We sell a 1U rack server with hot-swap drives and a power button on its front, and operators want these kept from stray hands.
We need a removable, lockable front bezel that goes on and off while the server runs.

1. Volume: 200,000 a year.
2. Outline: within a 1U panel, 43.66 mm high, and between rack posts 450 mm apart (EIA-310). It may stand out at most 40 mm from the chassis front.
3. It mounts between the server's two ears, whose inner faces are 425 mm apart and which stand up to 9.3 mm ahead of the chassis front. The right ear has a pocket, 5 mm deep, for a tongue 15 mm wide and 3 mm thick lying against the chassis front. The left ear has a slot, 5 mm deep, for a catch 15 mm wide; its retaining edge is 7.5 mm ahead of the chassis front.
4. At least 2.5 mm must stay engaged in each ear, whatever the tolerances.
5. It closes with a push of at most 30 N and stays shut without the key. One hand opens it without tools, with at most 12 N. The left end must swing out 50 mm before the right end leaves its ear.
6. Once locked by key, the release must not free it, even when forced with 100 N. The lock must stand 0.3 N m on the key.
7. Locked, it bears a forward pull of 100 N at mid-length, or 200 N at the left end. Carried in one hand, it bears a 30 N squeeze across its height.
8. It must pass the inlet air for 350 W at 15 K rise, with at least 20% of its front outline open.
9. Mass: at most 0.45 kg.
10. A static charge on it must drain to the chassis without a wire.
11. It shows a round brand mark, at least 25 mm across, at mid-length. The key must travel with the bezel until it is fitted.

---

**What the ears and the loads ask**

Positions are measured from the chassis front. The bezel hangs between two ears 425 mm apart, so a 100 N pull at mid-length puts 50 N on each ear. With the supports about 427 mm apart, it bends the bezel with 100 × 427 / 4 = 10,700 N mm. The 200 N tug at the left end goes wholly through the catch.

The air flow is 350 W / (1.2 kg/m³ × 1,005 J/kg K × 15 K) = 19 l/s.

**A deep bar below, air above**

A flat, perforated plate over the whole front is the obvious layout. In solid zinc, 42 mm high and 2 mm thick, its section modulus is 42 × 2² / 6 = 28 mm³. The pull would then give 380 MPa, against a yield of about 220 MPa, before any holes are cut.

So I put the strength into a hollow bar along the lower half and the air above it. Four slanted struts carry a set-back top rail, which leaves five openings. At the middle, the lower flange is 19 mm deep. Flange and badge seat alone give about 130 mm³, so the stress is 10,700 / 130 = 82 MPa.

The openings, less the part that the badge covers, add up to about 4,800 mm². That is 26% of 442 × 42 mm. Air passes at 19 l/s / 4,800 mm² = 4 m/s, a velocity pressure of about 10 Pa.

| Bar | At the brief's limits | Result |
|---|---|---|
| Moulded PC-ABS | same section, E 2.4 GPa: bows about 30 mm at 100 N; needs a separate path for static | loses |
| Die-cast aluminium | stiff enough and lighter, but wears its die faster at 200,000 a year | loses; the mass limit leaves room for zinc |
| Die-cast zinc | bows about 1 mm, conducts, fills 1.8 mm walls | chosen |

The bows come from F L³ / (48 E I), with I about 2,400 mm⁴ for flange and face.

The top rail is 2.2 mm thick and 6 mm deep. A 30 N squeeze midway over its longest span, 96.5 mm, gives at most 30 × 96.5 / 4 / 4.8 mm³ = 150 MPa.

**Hinging on the right ear**

A fixed tongue enters the right ear's pocket and serves as a loose hinge. Cast on the bar, it would lie under the bar's end as an undercut and need a slide in the die. It is therefore a separate moulded insert, held by two screws.

The bar overlaps both ears. Beyond their inner faces its back rises by 8°, and so does the tongue's back, so the left end can swing 425 × tan 8° = 60 mm.

There is 0.3 mm of play at each end. Pushed fully right, the bezel keeps 3.5 mm of catch in the left ear. If the casting is 0.5 mm short, 3.0 mm remains. Pushed left, the tongue then keeps 3.2 mm, but 1 mm of that is chamfer, so it must grow by 0.4 mm.

**A latch that shuts without the key**

| Latch | Behaviour | Result |
|---|---|---|
| Lock cam reaching into the ear | needs the key for every closing; a 200 N tug levers on the cam's M2 screw with 200 × (11.4 + 3.5) / 3.5 = 850 N | loses |
| Spring slider, barred by the lock cam | clicks shut; the lock only blocks the release | chosen |

The slider's nose stands 3.8 mm into the ear. Its holding face is square to the pull, so pulling does not draw it in. The 4.5 mm stroke leaves it 0.7 mm clear of the ear, or 0.4 mm with the bezel pushed left. A 37° ramp drives it in on closing, and a chamfer on the latch cover, with the end play, takes up 1.5 mm of misplacement. The nose narrows from 15 to 12 mm, to find its slot when the bezel sits high or low.

The spring has 0.5 mm wire, 4 mm mean diameter and 10 active coils: 70,000 × 0.5⁴ / (8 × 4³ × 10) = 0.85 N/mm. Compressed by 4.5 mm at rest and 9 mm at full stroke, it pushes with 3.8 and 7.7 N. It is then 7.5 mm long, against 6.5 mm solid.

**Locking the release**

A bought M12 tubular cam lock sits in a pocket at the left end, beside the release button. Locked, its cam stands about 0.3 mm from the wall behind the nose. A forced push goes straight through cam, plug and barrel into the housing. At 100 N the post's flat, 1.8 × 1.1 mm, sees 50 MPa. Pushed at its top, the button bends its two arms with 100 × 10.9 / 13 mm³ = 84 MPa.

The barrel's flats bear on a zinc floor 2.5 mm thick. At 0.3 N m each flat presses with 300 / (2 × 1.94) = 77 N on 7.3 mm². That is 11 MPa on average and about twice that at the edge.

**Pieces and how they are made**

| Piece | Material | Process and what it asks |
|---|---|---|
| Bar | zinc | die casting, painted; 1° draft outside, 2° on the inner walls, a slide for two flange holes, bare bosses |
| Badge | ABS | moulding, chrome plating; hollow pegs, heat-staked |
| Hook insert | PC-ABS V0 | moulding; stepped parting, no slides |
| Latch housing | zinc | die casting, black paint; ears and back left bare |
| Latch slider | zinc | die casting, black nickel; ramp in the line of draw |
| Latch cover | zinc | die casting, passivated; a slide for the rod's hole |
| Key holder | PC-ABS V0 | moulding; windows over the clip's barbs |
| Return spring | stainless steel 304 | coiling; closed ends |
| Cam | steel DC01 | stamping, zinc plating; webs wider than the sheet is thick |

Lock, nut, key and screws are bought. Five thread-forming M2.5 × 8 screws go into cored holes in the bar, with 5.2 mm of thread engaged at the latch and 6 mm elsewhere.

**Assembly from behind**

1. Put the badge into the painted bar from the front and stake its pegs.
2. Fit lock, nut, cam and cam screw to the housing, and lay it in the bar.
3. Grease the guides, slip the spring over the slider's rod, and push both into the cover. The rod is 1.5 mm longer than the free spring, so it finds its hole before the spring is pressed.
4. Set the cover on the housing's two dowels, which hold it against the spring, and drive two screws.
5. Snap in the hook insert and drive two screws.
6. Screw on the key holder and clip in the key.

**Check against the brief**

| Need | Verdict |
|---|---|
| Stray hands | open: the bar blocks the drives, but a finger fits through openings 16 mm high; the buyer must say where the power button sits, or they need bars |
| 1 Volume | met by choice of process: casting, moulding, stamping and coiling |
| 2 Outline | met: 42 mm high, 442 mm long, 34.7 mm out at the badge |
| 3 Ears | met at nominal size: tongue 15 × 3 mm, nose 15 mm wide, holding face at 7.5 mm, bar 0.2 mm clear of the ears; tolerances must fit the slider's 0.2 mm of play |
| 4 Engagement | open: the tongue must grow by 0.4 mm; then 3.0 mm of catch and 2.6 mm of tongue hold if castings come out no more than 0.5 mm short |
| 5 Closing, 30 N | to be tested: estimated 10 to 14 N greased, up to 24 N on a rough, dry ear; dry guides exceed the limit |
| 5 Release, 12 N | to be tested: the spring takes 7.7 N, friction comes on top |
| 5 Swing, 50 mm | met: 60 mm |
| 6 Forced release, 100 N | met: 50 MPa at the cam's post, 84 MPa in the slider's arms, yield 220 |
| 6 Key, 0.3 N m | to be tested: the housing's floor holds, with about 21 MPa at the edge of the flats; the bought lock's own strength is to be confirmed |
| 7 Pull, 100 N | met: 82 MPa in the bar, yield 220; 50 × 4.3 / 22.5 = 10 MPa at the tongue's root, yield about 55; the latch carries 50 N, a quarter of the tug |
| 7 Tug, 200 N | to be tested: estimated 190 MPa at the cover's front edge, yield 220 |
| 7 Squeeze, 30 N | met: 150 MPa in the rail, yield 220 |
| 8 Air | open area met at 26%; pressure loss to be tested |
| 9 Mass | to be tested: estimated 0.39 kg |
| 10 Static | to be tested: path through bare bosses, screws and cover to the chassis |
| 11 Mark and key | met: 30 mm badge, key clipped behind |

**Trade-offs I accept, and what stays open**

- The latch depends on grease. With dry guides, closing may take 50 N or more, against 30 N allowed. This is still open: the slider needs a dry-film lubricant or a softer spring.
- The cover's front edge has the thinnest margin under the tug. If it yields in the test, its 1.4 mm floor must be thickened.
- The static path is no protective earth.
- The key's clip is behind the bezel, so the key must be taken out before the bezel is shut and locked.
- Also open: the tongue must grow by 0.4 mm, and the openings may need bars against fingers.

design.py (build123d, millimetres) builds the pieces and their assembly, and ends with product, the parts list, where each made piece names the folder of its shop programs. Its other words: bodies: what moves as one, the first standing still; joins: how the copies of a body hold; joints: a tree, each at 0 in the pose drawn; after: joints that move first; holds_by: the pair that keeps a setting, or hand, or load; stops: copies that meet at the end of a range; springs: their two ends; order: each copy with the way it comes from, and how far; show: about six seconds of the product at work; stands: false if it is held, hung or bolted down; mounted: what a wall, door or bench holds; set: formed after fitting; part_of: the larger machine; yearly: how many are made in a year; spec: the ratings, loads, sizes and flows of such a product; tools: tool points with their payload.

FILE: design.py
"""In the pieces x runs across the rack, y up the rack and z out into the aisle."""

import functools
from math import copysign, cos, radians, sin, tan

from build123d import *


# Bar
LENGTH, HEIGHT = 442, 42
RIM, FACE = 9.5, 33.5  # z of the back edges and of the face; at z 0 the hook insert and the latch cover lie on the chassis
WALL, STRUT_WALL, RAIL_T = 1.8, 2.5, 2.2
DRAFT, CORE_DRAFT, ROOT_R = 1, 2, 0.5
CREASE_X, CREASE_R, FACET = 158, 60, 12  # the ends fall back from the crease by FACET degrees
SLOPE_Y, SLOPE, SLOPE_R = -1, 31, 5  # the struts fall back from SLOPE_Y by SLOPE degrees
TOP_R, LOWER_BEVEL, END_LEAN, END_BEVEL = 2.5, 1.2, 5, 0.6
STRUT_X, STRUT_W = (53, 139.5), 9.5
VENT_Y, VENT_X, VENT_R, RAIL_TOP = 2.2, 190, 2, 15.5
FLARE_X, FLARE_Y, FLARE_R, FLARE_END_R = 156, 15.5, 25, 6
BEVEL_W, BEVEL_DEPTH, RAIL_BLEND, RAIL_R = 3, 0.9, 1.2, 0.6
LIP_CUT = 0.6  # taken off the back of the vents' lips, where fingers hook in
ARCH_Z, ARCH_X, ARCH_R = 14.5, (156, 190), 80  # the lower flange is shallower in the middle; the die parts at ARCH_Z
LUG_Y, LUG_Z, LUG_R = 16, 10.2, 3
SWING = 8  # over the rack ears the backs of bar and tongue rise by this angle, so that the bezel swings out freely
RIB_X, RIB_END, RIB_Z, RIB_T = 50, 8, 23, 1.4  # cross ribs behind the inner struts
SNAP_X, SNAP_W, SNAP_H = 201.5, 3.6, 2.5  # window in the lower flange
HANG_X, HANG_Z, HANG_D = 214, 14, 1.8  # hole in the lower flange
POCKET_X, POCKET_W, POCKET_R = -194, 26, 9

# Badge: a plated cup with a raised rim
BADGE_D, BADGE_Y, BADGE_SEAT, BADGE_H = 30, -2, 29.7, 5
BADGE_RIM, BADGE_SINK, BADGE_SKIRT, BADGE_GAP = 1.5, 0.3, 1.2, 0.3
PEGS = [(-8.5, 0), (8.5, 0), (0, -8.5)]
PEG_D, PEG_BORE, PEG_ROOT_R, PEG_HOLE = 4.6, 2.6, 0.3, 4.8  # hollow, so that they leave no sink marks
STAKE_D, STAKE_H, STAKE_TAIL = 6.6, 0.9, 2.6  # the head, and the length of peg that is rolled over into it

# Walls of the inserts, and their five thread-forming screws, DIN 7500 C M2.5 x 8
SKIN, PLATE, PLAY, INSERT_W = 1.6, 2, 0.2, 37.8
SCREW_D, SCREW_PITCH, SCREW_L, SCREW_HEAD, SCREW_HEAD_H = 2.5, 0.45, 8, 5, 2.1
PILOT_D, PILOT_END_D, PILOT_DEPTH = 2.35, 2.2, 7  # the cored hole that this screw takes in zinc
CLEAR_D, BOSS_D, BOSS_Z = 2.8, 5, 13

# Faces that go into the rack ears follow no standard, and lie within the 450 opening of EIA-310
EAR_X, REACH = 212.5, 4  # half the width between the ears; how far the tongue stands out from it
TONGUE_W, TONGUE_T, LEAD_IN = 15, 3, 1
NOSE_W, NOSE_REACH, NOSE_TOP, NOSE_LAND = 15, 3.8, 7.5, 0.4
NOSE_TAPER, RAMP = 1.5, 37  # the nose narrows on each side; its ramp's angle to the way of closing
END_PLAY, COVER_LEAD_IN = 0.3, 1.2  # at each end, between the ear and the latch cover or the hook insert; the cover's chamfer

# Hook insert, about its end wall
HOOK_BACK_W, HOOK_L, HOOK_TOP = 36, 12.5, 19.3
HOOK_SCREWS = [(-7, -11), (-7, 11)]
GUSSET_Y, GUSSET_T = (-15.2, -5.5, 5.5, 15.2), 1.2
ARM_T, ARM_L, ARM_SLOT, BARB = 1.1, 10, 1.3, 0.7

# Miniature tubular cam lock, M12 x 1, and its cam
LOCK_X, LOCK_D, LOCK_FLATS, LOCK_L, LOCK_HEAD, LOCK_HEAD_H = -203, 12, 10.5, 10, 14, 2
PLUG_D, PLUG_OUT, KEYWAY_D, KEYWAY_L, LOCK_TURN = 7, 1.8, 5, 4.5, 90
POST, POST_R, CAM_HOLE = 3, 0.6, 3.1
NUT_AF, NUT_T = 14, 2
CAM_R, CAM_W, CAM_T, CAM_NOSE, CAM_GAP = 8, 7, 1.2, 17, 0.4
CAM_SCREW_D, CAM_SCREW_L = 2, 4
BOW_W, BOW_L, BOW_T, RING_D, SHANK_L = 14, 16, 1.8, 4, 12

# Latch, about the lock's axis
POCKET_FLOOR, FLOOR_T, LATCH_WALL = 18, 2.5, 1.4
BUTTON_X, BUTTON_W, BUTTON_T, BUTTON_TOP = -16.5, 14, 2.8, 23.5
NOTCH_W, NOTCH_Z = 17, 17.5  # the finger's way to the button, through the pocket's end wall
STROKE, SLIDER_W, SLIDER_TAIL, TRAY_FLOOR = 4.5, 20.6, 11, 1
ROD_D, ROD_L, ROD_HOLE = 3, 18, 3.3  # longer than the free spring, so that it finds its hole before the spring is pressed
LATCH_SCREWS, EAR_START, EAR_L = [(-3, -16), (-3, 16)], -7.5, 13.5
DOWELS, DOWEL_D = [(3, -16), (3, 16)], 2.4  # they hold the cover against the spring until it is screwed on
SPRING_D, SPRING_WIRE, SPRING_COILS, SPRING_FREE, SPRING_L = 4.5, 0.5, 10, 16.5, 12

# Key holder, about its screw; only its baffle shows, under the first strut
HOLDER_AT, HOLDER_Z, HOLDER_L, HOLDER_W = (-STRUT_X[1], -9), 25, 28, 18.6
BAFFLE_Y, BAFFLE_Z = (-16, 18.3), RIM
CLIP_X, CLIP_W, CLIP_T, CLIP_BARB, KEY_DROP, KEY_PEG_TIP = 17, 5, 1.1, 0.4, 8.5, 2

POSE = Rot(0, 0, -90)
END = LENGTH / 2
FLOOR_BACK = POCKET_FLOOR - FLOOR_T
COVER_TOP, SOLE = BOSS_Z - LATCH_WALL, LATCH_WALL + PLAY
CAM_TOP = POCKET_FLOOR - LOCK_L - PLUG_OUT
FRONT = -EAR_X - LOCK_X  # the latch's side toward the ear
HOOK_X, TONGUE_L = EAR_X - END_PLAY, REACH + END_PLAY  # the hook insert's end wall, and the tongue's length from it
SPRING_SEAT = SLIDER_TAIL + SPRING_L
RING_X, KEY_Z = CLIP_X - BOW_L / 4, HOLDER_Z - KEY_DROP
LOW = (Align.CENTER, Align.CENTER, Align.MIN)
HIGH = (Align.CENTER, Align.CENTER, Align.MAX)
LEFT = (Align.MIN, Align.CENTER)
SLOPE_PLANE = Plane((0, SLOPE_Y, FACE), x_dir=(1, 0, 0), z_dir=(0, sin(radians(SLOPE)), cos(radians(SLOPE))))


def rise(run, angle):
    return run * tan(radians(angle))


def level(z):
    return Plane.XY.offset(z)


def facet_plane(side, origin=0):
    return tilted(side * CREASE_X - origin, FACE, side * FACET)


def end_plane(side, angle=90 + END_LEAN):
    return tilted(side * END, FACE - rise(END - CREASE_X, FACET), side * angle)


def tilted(x, z, angle):
    """A plane along y through x and z, whose normal leans from +z toward +x by the angle."""
    return Plane((x, 0, z), z_dir=(sin(radians(angle)), 0, cos(radians(angle))))


def tapered(sketch, start, end, angle=DRAFT):
    """The sketch drawn along z from start to end, narrowing by the angle."""
    prisms = []
    for face in sketch.faces():
        with BuildPart() as prism:
            extrude(level(start) * face, end - start, dir=(0, 0, 1))
            draft(prism.faces().filter_by(Plane.XY, reverse=True), level(start), angle if end > start else -angle)
        prisms.append(prism.solid())
    return Part() + prisms


def rounded(points, radii):
    """A polygon with a radius at each corner that has one."""
    with BuildSketch() as shape:
        Polygon(*points, align=None)
        for point, radius in zip(points, radii):
            if radius:
                fillet(shape.vertices().sort_by_distance((*point, 0))[0], radius)
    return shape.sketch if shape.face().normal_at().Z > 0 else Sketch([-shape.face()])


def eased(solid, end):
    """The solid with the rim of its lowest (0) or highest (-1) face rounded."""
    return solid.fillet(ROOT_R, solid.faces().sort_by(Axis.Z)[end].edges())


def double_d(diameter, flats):
    with BuildSketch() as shape:
        Circle(diameter / 2)
        Rectangle(diameter, flats, mode=Mode.INTERSECT)
    return shape.sketch


def strip(start, end, width, radius=0):
    """A rectangle along x, with two round corners at its end."""
    return rounded([(start, -width / 2), (end, -width / 2), (end, width / 2), (start, width / 2)], [0, radius, radius])


@functools.cache
def hull(inside=False):
    """The bar's outer form, or the form of its hollow; both run on past the ends."""
    wall, strut_wall, widest, taper = (WALL, STRUT_WALL, RIM, CORE_DRAFT) if inside else (0, 0, ARCH_Z, DRAFT)
    plan = strip(-END - 10, END + 10, HEIGHT - 2 * wall)
    with BuildPart() as form:
        add(tapered(plan, widest, FACE - wall, taper))
        for side in (-1, 1):
            split(bisect_by=facet_plane(side).offset(-wall), keep=Keep.BOTTOM)
        fillet(form.edges().filter_by(Axis.Y).group_by(Axis.Z)[-1], CREASE_R - wall)
        split(bisect_by=SLOPE_PLANE.offset(-strut_wall), keep=Keep.BOTTOM)
        slope = form.faces().filter_by(SLOPE_PLANE)[0]
        fillet(slope.edges().sort_by(Axis.Y)[:-1], SLOPE_R - wall)
        lower, upper = (form.faces().sort_by(Axis.Y)[i].edges().filter_by(lambda e: e.bounding_box().min.Z > widest + 1) for i in (0, -1))
        fillet(upper, TOP_R - wall)
        if inside:
            fillet(lower, LOWER_BEVEL)
        else:
            chamfer(lower, LOWER_BEVEL)
            add(tapered(plan, widest, RIM))
    return form.part


@functools.cache
def bar_hollow():
    """The hollow between the corner lugs."""
    with BuildPart() as hollow:
        with BuildSketch(level(RIM)):
            Rectangle(LENGTH - 2 * STRUT_WALL, 2 * HEIGHT)
        extrude(amount=FACE, taper=CORE_DRAFT)
        with BuildSketch(Plane.YZ):
            top = LUG_Y - rise(FACE - LUG_Z, CORE_DRAFT)
            add(rounded([(0, 0), (HEIGHT, 0), (HEIGHT, LUG_Z), (LUG_Y, LUG_Z), (top, FACE), (0, FACE)], [0, 0, 0, LUG_R]))
            mirror(about=Plane.YZ)
        extrude(amount=LENGTH, both=True)
        add(hull(True), mode=Mode.INTERSECT)
        with BuildSketch(level(RIM)):  # the top rail is thicker than the lower flange
            with Locations((0, HEIGHT / 2 - RAIL_T)):
                Rectangle(2 * (VENT_X + VENT_R), HEIGHT, align=(Align.CENTER, Align.MIN))
        extrude(amount=FACE, taper=-CORE_DRAFT, mode=Mode.SUBTRACT)
    return hollow.part


def flange_arch():
    """What is left out of the lower flange."""
    with BuildPart() as arch:
        with BuildSketch(Plane.XZ.offset(HEIGHT / 2 - 2 * WALL)):
            add(rounded([(0, 0), (END, 0), (END, RIM), (ARCH_X[1], RIM), (ARCH_X[0], ARCH_Z), (0, ARCH_Z)], [0, 0, 0, ARCH_R, ARCH_R]))
            mirror(about=Plane.YZ)
        extrude(amount=HEIGHT)
    return arch.part


def badge_recess():
    with BuildPart() as recess:
        with Locations((0, BADGE_Y, BADGE_SEAT)):
            Cone(BADGE_D / 2 + BADGE_GAP, BADGE_D / 2 + BADGE_GAP + PLAY, BADGE_H, align=LOW)
        fillet(recess.edges().sort_by(Axis.Z)[0], BADGE_GAP)
    return recess.part


def vent_plan():
    """The middle opening and the two to its right."""
    top, (inner, outer) = HEIGHT / 2 + 5, STRUT_X
    with BuildSketch() as plan:
        for x0, x1 in ((STRUT_W / 2 - inner, inner - STRUT_W / 2), (inner + STRUT_W / 2, outer - STRUT_W / 2)):
            add(rounded([(x0, VENT_Y), (x1, VENT_Y), (x1, top), (x0, top)], [VENT_R, VENT_R]))
        x0 = outer + STRUT_W / 2
        add(rounded([(x0, VENT_Y), (FLARE_X, VENT_Y), (VENT_X, FLARE_Y), (VENT_X, top), (x0, top)], [VENT_R, FLARE_R, FLARE_END_R]))
    return plan.sketch


def lip_lands():
    """What is left out behind the vents' lower lips, which would otherwise end in a sharp edge."""
    plane = SLOPE_PLANE.offset(LIP_CUT - STRUT_WALL)
    with BuildPart() as lands:
        openings = tapered(vent_plan(), FACE, RAIL_TOP, 2 * CORE_DRAFT)
        extrude(section(openings, plane, mode=Mode.PRIVATE), STRUT_WALL, dir=(0, -1, 0))
        split(bisect_by=Plane.XZ.offset(-FLARE_Y), keep=Keep.TOP)
        split(bisect_by=Plane.YZ.offset(BADGE_D / 2 + 2 * WALL))
        mirror(about=Plane.YZ)
    return lands.part


def vents():
    """Five openings between four struts, which blend into the top rail."""
    with BuildPart() as cutter:
        add(tapered(vent_plan(), FACE, RAIL_TOP, CORE_DRAFT))
        fillet(cutter.edges().group_by(Axis.Z)[0], RAIL_BLEND)
        for grow, depth in ((-BEVEL_W / 3, 4 * BEVEL_DEPTH / 3), (2 * BEVEL_W, -BEVEL_DEPTH)):  # the bevel round the flare
            with BuildSketch(SLOPE_PLANE.offset(-depth)):
                start, corner = ((y - SLOPE_Y) / cos(radians(SLOPE)) - grow for y in (VENT_Y + 2 * BEVEL_W, FLARE_Y + 0.5))
                add(rounded([(FLARE_X + 2, start), (VENT_X + grow, corner), (VENT_X + grow, HEIGHT), (FLARE_X + 2, HEIGHT)], [0, FLARE_END_R + grow]))
        loft(ruled=True)
        mirror(about=Plane.YZ)
    return cutter.part


def boss_places():
    latch = [(LOCK_X + x, y, BOSS_Z) for x, y in LATCH_SCREWS]
    hook = [(HOOK_X + x, y, BOSS_Z) for x, y in HOOK_SCREWS]
    return latch + hook + [(*HOLDER_AT, HOLDER_Z)]


def pilots():
    """The screws' cored holes, each with a lead-in."""
    with BuildPart() as holes:
        with Locations(*boss_places()):
            Cone(PILOT_D / 2, PILOT_END_D / 2, PILOT_DEPTH, align=LOW)
            Cone(CLEAR_D / 2, PILOT_END_D / 2, SCREW_PITCH, align=LOW)
    return holes.part


def bar_core():
    """The hollow, with what stands in it."""
    with BuildSketch() as ribs:
        with Locations((-RIB_X, RIB_END), (RIB_X, RIB_END)):
            Rectangle(RIB_T, HEIGHT, align=(Align.CENTER, Align.MAX))
    with BuildSketch() as webs:  # they tie the latch's bosses to the walls
        with Locations(*[(LOCK_X + x, y + copysign(BOSS_D / 2, y)) for x, y in LATCH_SCREWS]):
            Rectangle(BOSS_D - 1, BOSS_D)
    with BuildPart() as core:  # cross ribs, the badge's seat and five screw bosses
        add(bar_hollow())
        add(tapered(ribs.sketch, RIB_Z, FACE, -DRAFT), mode=Mode.SUBTRACT)
        fillet(core.edges(Select.NEW), ROOT_R)
        with Locations((0, BADGE_Y, BADGE_SEAT - WALL)):
            Cone(BADGE_D / 2 + WALL, BADGE_D / 2 + WALL + 2 * PLAY, BADGE_H + WALL, align=LOW, mode=Mode.SUBTRACT)
        fillet(core.edges(Select.NEW), ROOT_R)
        for x, y, z in boss_places():
            with Locations((x, y, z)):
                Cone(BOSS_D / 2, BOSS_D / 2 + rise(FACE - z, DRAFT), FACE - z, align=LOW, mode=Mode.SUBTRACT)
            if x > POCKET_X:
                fillet(core.edges(Select.NEW), ROOT_R)
        add(tapered(webs.sketch, BOSS_Z, FACE, -DRAFT), mode=Mode.SUBTRACT)
    return core.part


def make_bar():
    with BuildPart() as bar:
        add(hull())
        for side in (-1, 1):
            split(bisect_by=end_plane(side), keep=Keep.BOTTOM)
            split(bisect_by=end_plane(side, 45 + FACET).offset(-END_BEVEL / 2), keep=Keep.BOTTOM)
            split(bisect_by=tilted(side * EAR_X, RIM, -side * SWING))
        add(bar_core(), mode=Mode.SUBTRACT)
        add([flange_arch(), vents(), lip_lands(), badge_recess()], mode=Mode.SUBTRACT)
        rail = bar.edges().filter_by(Axis.X).filter_by_position(Axis.Z, RAIL_TOP - 0.1, RAIL_TOP + 0.1)
        fillet(rail.group_by(Axis.Y)[-1], RAIL_R)  # it runs on round the vents' rims
        add(tapered(strip(-LENGTH, POCKET_X, POCKET_W, POCKET_R), POCKET_FLOOR, FACE, -DRAFT), mode=Mode.SUBTRACT)
        add(pilots(), mode=Mode.SUBTRACT)
        with Locations(*[(x, BADGE_Y + y, BADGE_SEAT) for x, y in PEGS]):
            Cone(PEG_HOLE / 2 + rise(WALL, CORE_DRAFT), PEG_HOLE / 2, WALL, align=HIGH, mode=Mode.SUBTRACT)
        with BuildSketch(Plane.XZ.offset(HEIGHT / 2 - WALL - 0.5)):
            with Locations((SNAP_X, BOSS_Z - PLATE / 2)):
                RectangleRounded(SNAP_W, SNAP_H, 0.3)
            with Locations((HANG_X, HANG_Z)):
                Circle(HANG_D / 2)
        extrude(amount=2 * WALL, taper=-CORE_DRAFT, mode=Mode.SUBTRACT)
    return bar.part


def make_badge(staked=True):
    r = BADGE_D / 2
    field = BADGE_H - BADGE_SINK
    with BuildPart() as badge:
        with BuildSketch(Plane.XZ):
            outside = [(r, 0), (r - 0.1, BADGE_H), (r - BADGE_RIM, BADGE_H), (r - BADGE_RIM - BADGE_SINK, field), (0, field)]
            inside = [(0, field - SKIN), (r - BADGE_SKIRT - 0.1, field - SKIN), (r - BADGE_SKIRT, 0)]
            add(rounded(outside + inside, [0, ROOT_R, 0, 0, 0, 0, 0.4]))
        revolve(axis=Axis.Z)
        peg = field - SKIN + WALL + (STAKE_H if staked else STAKE_TAIL)
        if staked:
            with Locations(*[(x, y, -WALL) for x, y in PEGS]):
                Cylinder(STAKE_D / 2, STAKE_H, align=HIGH)
        with Locations(*[(x, y, field - SKIN) for x, y in PEGS]):
            Cone(PEG_D / 2 - rise(peg, DRAFT / 2), PEG_D / 2, peg, align=HIGH)
            fillet(badge.faces().filter_by(Plane.XY).sort_by_distance((0, 0, field - SKIN))[0].inner_wires().edges(), PEG_ROOT_R)
            Cone(PEG_BORE / 2 + rise(peg, DRAFT / 2), PEG_BORE / 2, peg, align=HIGH, mode=Mode.SUBTRACT)
    return badge.part


def make_hook_insert():
    under, half = BOSS_Z - PLATE, INSERT_W / 2
    with BuildSketch() as roots:
        with Locations(*[(-HOOK_L / 2 - 1, y) for y in GUSSET_Y]):
            Rectangle(HOOK_L, GUSSET_T)
    with BuildPart() as tongue:
        with BuildSketch(Plane.XZ):
            profile = [(-0.1, TONGUE_T), (-0.1, TONGUE_T + 1), (-1, TONGUE_T), (-1, 0), (0, 0), (TONGUE_L, rise(TONGUE_L, SWING)), (TONGUE_L, TONGUE_T - LEAD_IN), (TONGUE_L - LEAD_IN, TONGUE_T)]
            add(rounded(profile, [ROOT_R]))
        extrude(amount=TONGUE_W, both=True)
        add(tapered(strip(-PLATE, TONGUE_L, TONGUE_W, LEAD_IN), 0, RIM), mode=Mode.INTERSECT)
    with BuildPart() as hook:
        with BuildSketch(Plane.XZ):  # gussets
            Polygon((-WALL, 1), (-SKIN, under), (1 - HOOK_L, under), align=None)
        extrude(amount=half, both=True)
        add(tapered(roots.sketch, under, 0), mode=Mode.INTERSECT)
        with BuildSketch(Plane.XZ):  # end wall and screw plate
            lean = rise(HOOK_TOP, DRAFT)
            profile = [(-PLATE, BOSS_Z), (-HOOK_L, BOSS_Z), (-HOOK_L, under), (-PLATE, under), (-WALL, 0), (0, 0), (-lean, HOOK_TOP), (-WALL, HOOK_TOP)]
            add(rounded(profile, [ROOT_R, 0, 0, ROOT_R]))
        extrude(amount=half, both=True)
        with BuildSketch(Plane.YZ):
            side = [(HOOK_BACK_W / 2, 0), (half, under), (half, BOSS_Z), (LUG_Y + 0.5, HOOK_TOP)]
            Polygon(*side, *[(-y, z) for y, z in side[::-1]], align=None)
        extrude(amount=HOOK_L, both=True, mode=Mode.INTERSECT)
        add(tongue.part)
        with BuildSketch(Plane.YZ.offset(SNAP_X - HOOK_X)):  # barb for the flange's window
            tip = -half - PLAY - BARB
            Polygon((tip, under), (-half, under), (-half, BOSS_Z), (tip, under + 0.5), align=None)
        extrude(amount=SNAP_W / 2 - 0.3, both=True)
        with BuildSketch(level(under)):
            with Locations((-HOOK_L, ARM_T + ARM_SLOT / 2 - half)):
                SlotOverall(2 * ARM_L, ARM_SLOT)
            with Locations(*HOOK_SCREWS):
                Circle(CLEAR_D / 2)
        extrude(amount=PLATE, mode=Mode.SUBTRACT)
    return hook.part


def latch_ears():
    with BuildSketch() as ears:
        with Locations((EAR_START, 0)):
            RectangleRounded(EAR_L, INSERT_W, 2, align=LEFT)
        with Locations(*LATCH_SCREWS):
            Circle(CLEAR_D / 2, mode=Mode.SUBTRACT)
    return ears.sketch


def housing_channel():
    """The way in which the slider runs, under the pocket's floor."""
    return eased(tapered(strip(-HEIGHT, HEIGHT, POCKET_W - 2 * SKIN), COVER_TOP, FLOOR_BACK, CORE_DRAFT), -1)

def make_latch_housing():
    start, end, rim = -END - LOCK_X, POCKET_X - LOCK_X, LATCH_WALL + PLAY
    stop = BUTTON_X + rise(FLOOR_BACK - NOSE_TOP, DRAFT)  # the button rests here
    with BuildSketch() as holes:  # the flats keep the lock's barrel from turning
        add(double_d(LOCK_D + PLAY / 2, LOCK_FLATS + PLAY / 2))
        add(strip(stop, stop + BUTTON_T + STROKE + PLAY, BUTTON_W + 2 * PLAY, ROOT_R))
    with BuildPart() as housing:
        add(tapered(strip(start, end, POCKET_W, POCKET_R), COVER_TOP, FACE))
        split(bisect_by=facet_plane(-1, LOCK_X), keep=Keep.BOTTOM)
        add(tapered(strip(0, SLIDER_TAIL, POCKET_W - 2 * ROOT_R, 1), COVER_TOP, POCKET_FLOOR))
        fillet(housing.edges(Select.NEW).group_by(Axis.Z)[-1], PLAY * 2)
        extrude(level(COVER_TOP) * latch_ears(), LATCH_WALL)
        fillet(housing.edges(Select.NEW).group_by(Axis.Z)[-1], PLAY * 2)
        with Locations(*[(x, y, COVER_TOP) for x, y in DOWELS]):
            Cone(DOWEL_D / 2 - PLAY, DOWEL_D / 2, PLATE, align=HIGH)
        pocket = strip(stop + PLAY / 2, end - rim, POCKET_W - 2 * rim, POCKET_R - rim)
        notch = strip(2 * start, stop + STROKE, NOTCH_W, 1)
        add([eased(tapered(plan, floor, FACE, -CORE_DRAFT), 0) for plan, floor in ((pocket, POCKET_FLOOR), (notch, NOTCH_Z))], mode=Mode.SUBTRACT)
        add([housing_channel(), tapered(holes.sketch, FLOOR_BACK, FACE, -CORE_DRAFT)], mode=Mode.SUBTRACT)
    return housing.part


def under_arms():
    """The room that the slider leaves for the rack ear."""
    with BuildPart() as room:
        with BuildSketch(Plane.XZ):
            top = RIM + 0.5
            Polygon((FRONT, NOSE_TOP), (FRONT - 0.1, top), (BUTTON_X - 5, top), (BUTTON_X - 5, NOSE_TOP), align=None)
        extrude(amount=SLIDER_W, both=True)
    return room.part


def slider_window():
    """The room between the slider's cheeks, for the lock and its nut."""
    return tapered(strip(BUTTON_X + BUTTON_T, SLIDER_TAIL - SKIN, SLIDER_W - 2 * SKIN, 1), NOSE_TOP, BUTTON_TOP, -DRAFT)


def slider_tray():
    """The room in which the cam turns; locked, the cam bars its wall behind the nose."""
    return eased(tapered(strip(-CAM_R - CAM_GAP, SLIDER_TAIL - SKIN, SLIDER_W - 2 * SKIN, 1), NOSE_TOP, SOLE + TRAY_FLOOR, CORE_DRAFT), 0)


def make_latch_slider():
    tip, half = FRONT - NOSE_REACH, NOSE_W / 2
    beside = [(tip, half - NOSE_TAPER), (FRONT - ROOT_R, half), (FRONT, half), (FRONT, SLIDER_W), (tip - 2, SLIDER_W), (tip - 2, half - NOSE_TAPER)]
    with BuildPart() as nose:  # a square holding face over a ramp; the tapered sides lift the bezel's end into the ear's slot
        add(eased(tapered(strip(tip - 1, SLIDER_TAIL, SLIDER_W, 1), NOSE_TOP, SOLE, CORE_DRAFT), 0))
        for side in (-1, 1):
            add(tapered(rounded([(x, side * y) for x, y in beside], []), NOSE_TOP, 0, -DRAFT), mode=Mode.SUBTRACT)
        split(bisect_by=tilted(tip, NOSE_TOP - NOSE_LAND, 90 - RAMP))
        split(bisect_by=tilted(tip, NOSE_TOP, 90 - CORE_DRAFT))
    with BuildPart() as slider:
        add(tapered(strip(BUTTON_X, BUTTON_X + BUTTON_T, BUTTON_W), NOSE_TOP, BUTTON_TOP))
        fillet(slider.faces().sort_by(Axis.Z)[-1].edges().filter_by(Axis.X), BUTTON_T)
        add(tapered(strip(BUTTON_X, SLIDER_TAIL, SLIDER_W, 1), NOSE_TOP, FLOOR_BACK - PLAY))
        add([slider_window(), under_arms()], mode=Mode.SUBTRACT)
        add(nose.part)
        add(slider_tray(), mode=Mode.SUBTRACT)
        with BuildSketch(Plane.YZ.offset(SLIDER_TAIL - 1)):  # spring rod
            with Locations((0, NOSE_TOP)):
                Circle(ROD_D / 2)
        extrude(amount=ROD_L + 1)
        chamfer(slider.edges().sort_by(Axis.X)[-1], ROD_D / 4)
    return slider.part


def cover_outline(grow):
    """The slider's guide, the shoulder that stops it, and the spring's channel, at the cover's floor; it runs on past the front."""
    lean = rise(NOSE_TOP - LATCH_WALL, CORE_DRAFT)
    wide, narrow = SLIDER_W / 2 - lean + PLAY + grow, SPRING_D / 2 + 0.7 + grow
    stop, seat = SLIDER_TAIL + STROKE - lean + grow, SPRING_SEAT - lean + rise(SPRING_D / 2, CORE_DRAFT) + grow
    side = [(2 * FRONT, -wide), (stop, -wide), (stop, -narrow), (seat, -narrow)]
    radii = [0, 0.8 + grow, ROOT_R, 0.6 + grow]
    return rounded(side + [(x, -y) for x, y in side[::-1]], radii + radii[::-1])


def cover_hollow():
    return eased(tapered(cover_outline(0), LATCH_WALL, COVER_TOP, -CORE_DRAFT), 0)


def cover_front(angle=90 + DRAFT):
    return tilted(FRONT + END_PLAY, COVER_LEAD_IN, angle)


def rod_hole():
    """The hole in the spring's seat; it widens outward."""
    with BuildPart() as hole:
        with Locations(Plane.YZ.offset(SPRING_SEAT - PLAY) * Pos(0, NOSE_TOP)):
            Cone(ROD_HOLE / 2, ROD_HOLE / 2 + rise(ROD_L, CORE_DRAFT), ROD_L, align=LOW)
    return hole.part


def make_latch_cover():
    with BuildPart() as cover:
        add(tapered(cover_outline(LATCH_WALL), 0, COVER_TOP, -CORE_DRAFT))
        extrude(level(COVER_TOP) * latch_ears(), -LATCH_WALL)
        fillet(cover.edges(Select.NEW).group_by(Axis.Z)[0], 2 * ROOT_R)
        add([cover_hollow(), rod_hole()], mode=Mode.SUBTRACT)
        split(bisect_by=cover_front())
        split(bisect_by=cover_front(45))  # it leads the ear's edge on to the nose's ramp
        with Locations(*[(x, y, COVER_TOP) for x, y in DOWELS]):
            Cylinder((DOWEL_D + PLAY / 2) / 2, LATCH_WALL, align=HIGH, mode=Mode.SUBTRACT)
    return cover.part


def make_spring():
    with BuildPart() as spring:
        Cylinder(SPRING_D / 2, SPRING_L, align=LOW)
        Cylinder(SPRING_D / 2 - SPRING_WIRE, SPRING_L, align=LOW, mode=Mode.SUBTRACT)
    return spring.part


def cam_outline():
    """Corners and their radii; the nose is round about the lock's axis."""
    apex, half = CAM_R / cos(radians(CAM_NOSE)), CAM_W / 2
    cheek = apex - rise(half, CAM_NOSE)
    return [(-apex, 0), (-cheek, -half), (half, -half), (half, half), (-cheek, half)], [CAM_R, 1, 2, 2, 1]


def make_cam():
    with BuildPart() as cam:
        with BuildSketch():
            add(rounded(*cam_outline()))
            RectangleRounded(CAM_HOLE, CAM_HOLE, POST_R, mode=Mode.SUBTRACT)
        extrude(amount=CAM_T)
    return cam.part


def make_lock_barrel():
    # The lock's pins and the stops of its quarter turn stay undrawn
    with BuildPart() as barrel:
        extrude(double_d(LOCK_D, LOCK_FLATS), -LOCK_L)
        Cylinder(LOCK_HEAD / 2, LOCK_HEAD_H, align=LOW)
        chamfer(barrel.edges().group_by(Axis.Z)[-1], 0.8)
        Cylinder(PLUG_D / 2 + 0.05, 3 * LOCK_L, mode=Mode.SUBTRACT)
        with Locations((0, 0, LOCK_HEAD_H)), PolarLocations(PLUG_D / 2, 2, 180, 2 * LOCK_TURN):
            Box(2, 1.4, KEYWAY_L, align=HIGH, mode=Mode.SUBTRACT)  # the key's tab comes out at both ends of the turn
    return barrel.part


def make_lock_plug():
    shoulder = CAM_TOP - POCKET_FLOOR
    with BuildPart() as plug:
        with Locations((0, 0, shoulder)):
            Cylinder(PLUG_D / 2, LOCK_HEAD_H - KEYWAY_L - shoulder, align=LOW)
        with Locations((0, 0, LOCK_HEAD_H)):
            Cylinder(KEYWAY_D / 2 - 0.05, KEYWAY_L, align=HIGH)
        with Locations((-KEYWAY_D / 2, 0, LOCK_HEAD_H)):
            Box(2, 1.4, KEYWAY_L, align=HIGH, mode=Mode.SUBTRACT)
        with BuildSketch(level(shoulder)):  # square post for the cam
            RectangleRounded(POST, POST, POST_R)
        extrude(amount=0.1 - CAM_T)
        with Locations((0, 0, shoulder - CAM_T)):
            Cylinder(CAM_SCREW_D / 2, CAM_SCREW_L + 1, align=LOW, mode=Mode.SUBTRACT)
    return plug.part


def make_lock_nut():
    with BuildPart() as nut:
        with BuildSketch():
            RegularPolygon(NUT_AF / 2, 6, major_radius=False, rotation=30)
            Circle(LOCK_D / 2, mode=Mode.SUBTRACT)
        extrude(amount=NUT_T)
    return nut.part


def make_key():
    tip = BOW_L / 2 + SHANK_L
    with BuildPart() as key:
        with BuildSketch():
            RectangleRounded(BOW_L, BOW_W, 3)
            with Locations((RING_X - CLIP_X, 0)):
                Circle(RING_D / 2, mode=Mode.SUBTRACT)
        extrude(amount=BOW_T / 2, both=True)
        with Locations(Plane.YZ.offset(tip)):
            Cylinder(PLUG_D / 2, SHANK_L + 2, align=HIGH)
            Cylinder(KEYWAY_D / 2, KEYWAY_L + 1, align=HIGH, mode=Mode.SUBTRACT)
            with PolarLocations(PLUG_D / 2, 4, 45):  # notches for the pins
                Cylinder(0.7, 2, align=HIGH, mode=Mode.SUBTRACT)
            with Locations((KEYWAY_D / 2 + 0.5, 0)):  # drive tab
                Box(2.4, 1.2, 1.5, align=HIGH)
    return key.part


def clip_shape(profile, radii=()):
    """A profile across the key, on both sides of it, as wide as a finger of the clip."""
    with BuildPart() as shape:
        with BuildSketch(Plane.YZ):
            add(rounded(profile, radii))
            mirror(about=Plane.YZ)
        extrude(amount=HOLDER_L)
        add(tapered(strip(CLIP_X - CLIP_W / 2, CLIP_X + CLIP_W / 2, HOLDER_W), HOLDER_Z, BAFFLE_Z), mode=Mode.INTERSECT)
    return shape.part


def clip_windows():
    """The openings through which the mould forms the barbs."""
    y, z = BOW_W / 2, KEY_Z - BOW_T / 2
    return clip_shape([(y - 2, HOLDER_Z), (y - 1.8, z - CLIP_BARB), (y - CLIP_BARB, z - CLIP_BARB), (y, z), (y + PLAY, HOLDER_Z)])


def baffle_plane():
    return Plane(SLOPE_PLANE.origin - (*HOLDER_AT, 0), z_dir=SLOPE_PLANE.z_dir).offset(-STRUT_WALL - PLAY)


def baffle_flange():
    """A flange from the plate along the baffle's edge, under the strut, which stiffens the baffle."""
    x, start, end = (STRUT_W - PLATE) / 2, HOLDER_W / 2 - PLATE, BAFFLE_Y[1] - HOLDER_AT[1] - 1
    plan = rounded([(-x, start), (x, start), (x, end), (x - PLATE, end), (-x, HOLDER_W)], [])
    with BuildPart() as flange:
        add(tapered(plan, HOLDER_Z, BAFFLE_Z))
        split(bisect_by=baffle_plane(), keep=Keep.BOTTOM)
        add(Pos(0, 0, -PLATE) * flange.part, mode=Mode.SUBTRACT)
    return flange.part


def make_key_holder():
    y, z, under = BOW_W / 2, KEY_Z - BOW_T / 2 - CLIP_BARB, HOLDER_Z - PLATE
    with BuildSketch() as baffle:
        with Locations((STRUT_W / 2, BAFFLE_Y[1] - HOLDER_AT[1])):
            Rectangle(PLATE, BAFFLE_Y[1] - BAFFLE_Y[0], align=Align.MAX)
    with BuildPart() as holder:
        add([tapered(baffle.sketch, HOLDER_Z, end, DRAFT / 2) for end in (BAFFLE_Z, FACE - 2 * WALL)])
        split(bisect_by=baffle_plane(), keep=Keep.BOTTOM)
        add(baffle_flange())
        with BuildSketch(level(under)):
            with Locations((-BOSS_D, 0)):
                RectangleRounded(HOLDER_L, HOLDER_W, 2, align=LEFT)
            Circle(CLEAR_D / 2, mode=Mode.SUBTRACT)
        extrude(amount=PLATE)
        root, tip = y + CLIP_T + PLAY, z - 1.5
        finger = [(root, under), (root + 0.7, under), (y - CLIP_BARB, HOLDER_Z), (y - CLIP_BARB, z), (y + 0.3, tip), (y + CLIP_T, tip)]
        add(clip_shape(finger, [ROOT_R]))
        add(clip_windows(), mode=Mode.SUBTRACT)
        add(tapered(strip(RING_X, CLIP_X + BOW_L / 4, GUSSET_T), under, KEY_Z + BOW_T / 2))  # the bow lies on this rib
        with Locations((RING_X, 0, KEY_Z + BOW_T / 2)):  # peg in the key's ring hole; its tip lets the key tilt off it
            Cone(RING_D / 2 - 0.3, RING_D / 2 - PLAY, under - KEY_Z - BOW_T / 2, align=LOW)
            Cone(KEY_PEG_TIP / 2, RING_D / 2 - 0.3, BOW_T, align=HIGH)
    return holder.part


def make_screw(d, length, head, height, point):
    """Pan head screw with a cross recess."""
    with BuildPart() as screw:
        with BuildSketch(Plane.XZ):
            profile = [(0, height), (head / 2, height), (head / 2, 0), (d / 2, 0), (d / 2, point - length), (max(d / 2 - point / 2, 0.25), -length), (0, -length)]
            add(rounded(profile, [0, height / 2]))
        revolve(axis=Axis.Z)
        with Locations((0, 0, height)):
            for turn in (0, 90):
                Box(d, d / 4, height / 2, rotation=(0, 0, turn), align=HIGH, mode=Mode.SUBTRACT)
    return screw.part


def posed(x, y, z):
    return list((POSE * Pos(x, y, z)).position)


if __name__ == "__main__":
    latch, holder, behind = POSE * Pos(LOCK_X, 0, 0), POSE * Pos(*HOLDER_AT, 0), Rot(180, 0, 0)
    screw = make_screw(SCREW_D, SCREW_L, SCREW_HEAD, SCREW_HEAD_H, 1)
    grips = [2 * LATCH_WALL] * len(LATCH_SCREWS) + [PLATE] * (len(HOOK_SCREWS) + 1)
    assembly = Compound(children=[
        POSE * make_bar(),  # Bar-1
        POSE * Pos(0, BADGE_Y, BADGE_SEAT) * make_badge(),  # Badge-1
        POSE * Pos(HOOK_X, 0, 0) * make_hook_insert(),  # Hook insert-1
        latch * make_latch_housing(),  # Latch housing-1
        latch * make_latch_slider(),  # Latch slider-1
        latch * make_latch_cover(),  # Latch cover-1
        latch * Pos(SLIDER_TAIL, 0, NOSE_TOP) * Rot(0, 90, 0) * make_spring(),  # Return spring-1
        latch * Pos(0, 0, POCKET_FLOOR) * make_lock_barrel(),  # Lock barrel-1
        latch * Pos(0, 0, POCKET_FLOOR) * make_lock_plug(),  # Lock plug-1
        latch * Pos(0, 0, FLOOR_BACK - NUT_T) * make_lock_nut(),  # Lock nut-1
        latch * Pos(0, 0, CAM_TOP - CAM_T) * make_cam(),  # Cam-1
        latch * Pos(0, 0, CAM_TOP - CAM_T) * behind * make_screw(CAM_SCREW_D, CAM_SCREW_L, 4, 1.6, 0.3),  # Cam screw-1
        holder * make_key_holder(),  # Key holder-1
        holder * Pos(CLIP_X, 0, KEY_Z) * make_key(),  # Key-1
        *[POSE * Pos(x, y, z - grip) * behind * screw for (x, y, z), grip in zip(boss_places(), grips)],  # Screw
    ])

LOCK = f"miniature tubular cam lock M{LOCK_D} x {LOCK_L}, quarter turn"
BACK, AISLE, INWARD, OUTWARD = [0, 0, -1], [0, 0, 1], [0, -1, 0], [0, 1, 0]
product = {
    "name": "1U server front bezel",
    "yearly": 200000,
    "part_of": "1U rack server",
    "pieces": {
        "Bar": {"folder": "bar", "material": "zinc", "finish": "#7d7d88 paint"},
        "Badge": {"folder": "badge", "material": "ABS", "finish": "chrome", "set": True},
        "Hook insert": {"folder": "hook_insert", "material": "PC-ABS V0", "finish": "black plastic"},
        # The latch is all metal and bare where it touches, so static drains from bar and lock through screws, cover and nose into the rack ear
        "Latch housing": {"folder": "latch_housing", "material": "zinc", "finish": "black paint"},
        "Latch slider": {"folder": "latch_slider", "material": "zinc", "finish": "black plating"},  # black nickel
        "Latch cover": {"folder": "latch_cover", "material": "zinc", "finish": "zinc"},
        "Key holder": {"folder": "key_holder", "material": "PC-ABS V0", "finish": "black plastic"},
        "Return spring": {"folder": "return_spring", "material": "stainless steel 304", "finish": "stainless steel"},
        "Cam": {"folder": "cam", "material": "steel DC01", "finish": "zinc steel"},
        "Lock barrel": {"bought": LOCK, "material": "zinc die-cast", "finish": "nickel", "grams": 7,
                        "threads": [{"male": True, "d": LOCK_D, "pitch": 1, "from": [0, 0, 0], "to": [0, 0, -LOCK_L]}]},
        "Lock plug": {"bought": LOCK, "material": "zinc die-cast", "finish": "nickel", "grams": 3,
                      "threads": [{"male": False, "d": CAM_SCREW_D, "pitch": 0.4, "from": [0, 0, CAM_TOP - CAM_T - POCKET_FLOOR], "to": [0, 0, CAM_TOP + CAM_SCREW_L - POCKET_FLOOR - PLAY]}]},
        "Lock nut": {"bought": "lock nut M12 x 1, 14 across flats, as supplied with the lock", "material": "brass", "finish": "nickel", "grams": 1,
                     "threads": [{"male": False, "d": LOCK_D, "pitch": 1, "from": [0, 0, 0], "to": [0, 0, NUT_T]}]},
        "Key": {"bought": "tubular key 7 mm, as supplied with the lock", "material": "steel", "finish": "nickel", "grams": 5},
        "Cam screw": {"bought": f"ISO7045 M{CAM_SCREW_D}x{CAM_SCREW_L}"},  # with a locking patch
        "Screw": {"bought": f"thread-forming pan head screw DIN 7500 C M{SCREW_D}x{SCREW_L}", "material": "case-hardened steel", "finish": "zinc steel", "grams": 0.5,
                  "threads": [{"male": True, "d": SCREW_D, "pitch": -SCREW_PITCH, "from": [0, 0, 0], "to": [0, 0, -SCREW_L]}]},
    },
    "bodies": {"frame": ["Bar-1"], "plug": ["Lock plug-1", "Cam-1", "Cam screw-1"], "slider": ["Latch slider-1"]},
    "joins": [["Badge-1", "Bar-1", "stake"], ["Hook insert-1", "Bar-1", "snap"], ["Key-1", "Key holder-1", "snap"]],
    "joints": [
        {"name": "lock", "type": "hinge", "on": "frame", "moves": "plug", "at": posed(LOCK_X, 0, POCKET_FLOOR), "axis": AISLE, "range": [0, LOCK_TURN],
         "holds_by": ["Lock plug-1", "Lock barrel-1"]},
        {"name": "latch", "type": "slide", "on": "frame", "moves": "slider", "at": posed(LOCK_X, 0, NOSE_TOP), "axis": INWARD, "range": [0, STROKE],
         "after": {"lock": LOCK_TURN}},
    ],
    "stops": [{"joint": "latch", "at": 0, "between": ["Latch slider-1", "Latch housing-1"]},
              {"joint": "latch", "at": STROKE, "between": ["Latch slider-1", "Latch cover-1"]}],
    "springs": [{"copy": "Return spring-1", "from": ["slider", posed(LOCK_X + SLIDER_TAIL, 0, NOSE_TOP)], "to": ["frame", posed(LOCK_X + SPRING_SEAT, 0, NOSE_TOP)]}],
    "order": [
        {"put": ["Bar-1"]},
        {"put": ["Badge-1"], "from": AISLE, "travel": 15},
        {"group": "lock", "steps": [
            {"put": ["Latch housing-1"]},
            {"put": ["Lock barrel-1", "Lock plug-1"], "from": AISLE, "travel": 25},
            {"put": ["Lock nut-1"], "from": BACK, "travel": 15},
            {"put": ["Cam-1"], "from": BACK, "travel": 10},
            {"put": ["Cam screw-1"], "from": BACK, "travel": 10}]},
        {"put": ["@lock"], "from": BACK, "travel": 25},
        {"group": "slider", "steps": [{"put": ["Latch slider-1"]}, {"put": ["Return spring-1"], "from": INWARD, "travel": 20}]},
        {"group": "latch", "steps": [  # the guides are greased; the slider goes in through the cover's open front and presses the spring along its rod
            {"put": ["Latch cover-1"]},
            {"put": ["@slider"], "from": OUTWARD, "travel": 45}]},
        {"put": ["@latch"], "from": BACK, "travel": 25},
        {"put": ["Screw-1", "Screw-2"], "from": BACK, "travel": 20},
        {"put": ["Hook insert-1"], "from": BACK, "travel": 15},
        {"put": ["Screw-3", "Screw-4"], "from": BACK, "travel": 20},
        {"put": ["Key holder-1"], "from": BACK, "travel": 25},
        {"put": ["Screw-5"], "from": BACK, "travel": 25},
        {"put": ["Key-1"], "from": BACK, "travel": 15},
    ],
    "show": [
        {"move": {"lock": LOCK_TURN}, "seconds": 1.5},
        {"move": {"latch": STROKE}, "seconds": 1.5},
        {"move": {"latch": 0}, "seconds": 1},
        {"move": {"lock": 0}, "seconds": 1.5},
    ],
    "stands": False,
    "mounted": ["Hook insert-1", "Latch cover-1"],  # both lie on the chassis; a pull is held by the tongue and by the nose, whose load is in the spec
    "spec": {
        "loads": [{"on": "Bar-1", "newtons": 100, "way": AISLE, "at": posed(0, -HEIGHT / 4, FACE)},
                  {"on": "Latch slider-1", "newtons": 200, "way": BACK, "at": posed(-EAR_X - NOSE_REACH / 2, 0, NOSE_TOP)},  # the ear holds the nose against a tug at that end
                  {"on": "Cam-1", "newtons": 100, "way": INWARD, "at": posed(LOCK_X - CAM_R, 0, CAM_TOP - CAM_T / 2)},  # the locked latch is forced
                  {"joint": "latch", "newtons": 100}, {"joint": "lock", "newton_metres": 0.3}],
        "size": [HEIGHT, LENGTH, None],
        "swap": {"pull": AISLE, "grip": "Bar-1", "release": "latch", "tools": False},  # once unlocked, it swings out about the tongue and is drawn off it
        "air": {"in": AISLE, "watts": 350, "rise": 15},  # the server's heat, drawn by the server's fans
        "work": [{"drive": "latch", "by": "finger", "out": "latch", "travel": STROKE}],
    },
}
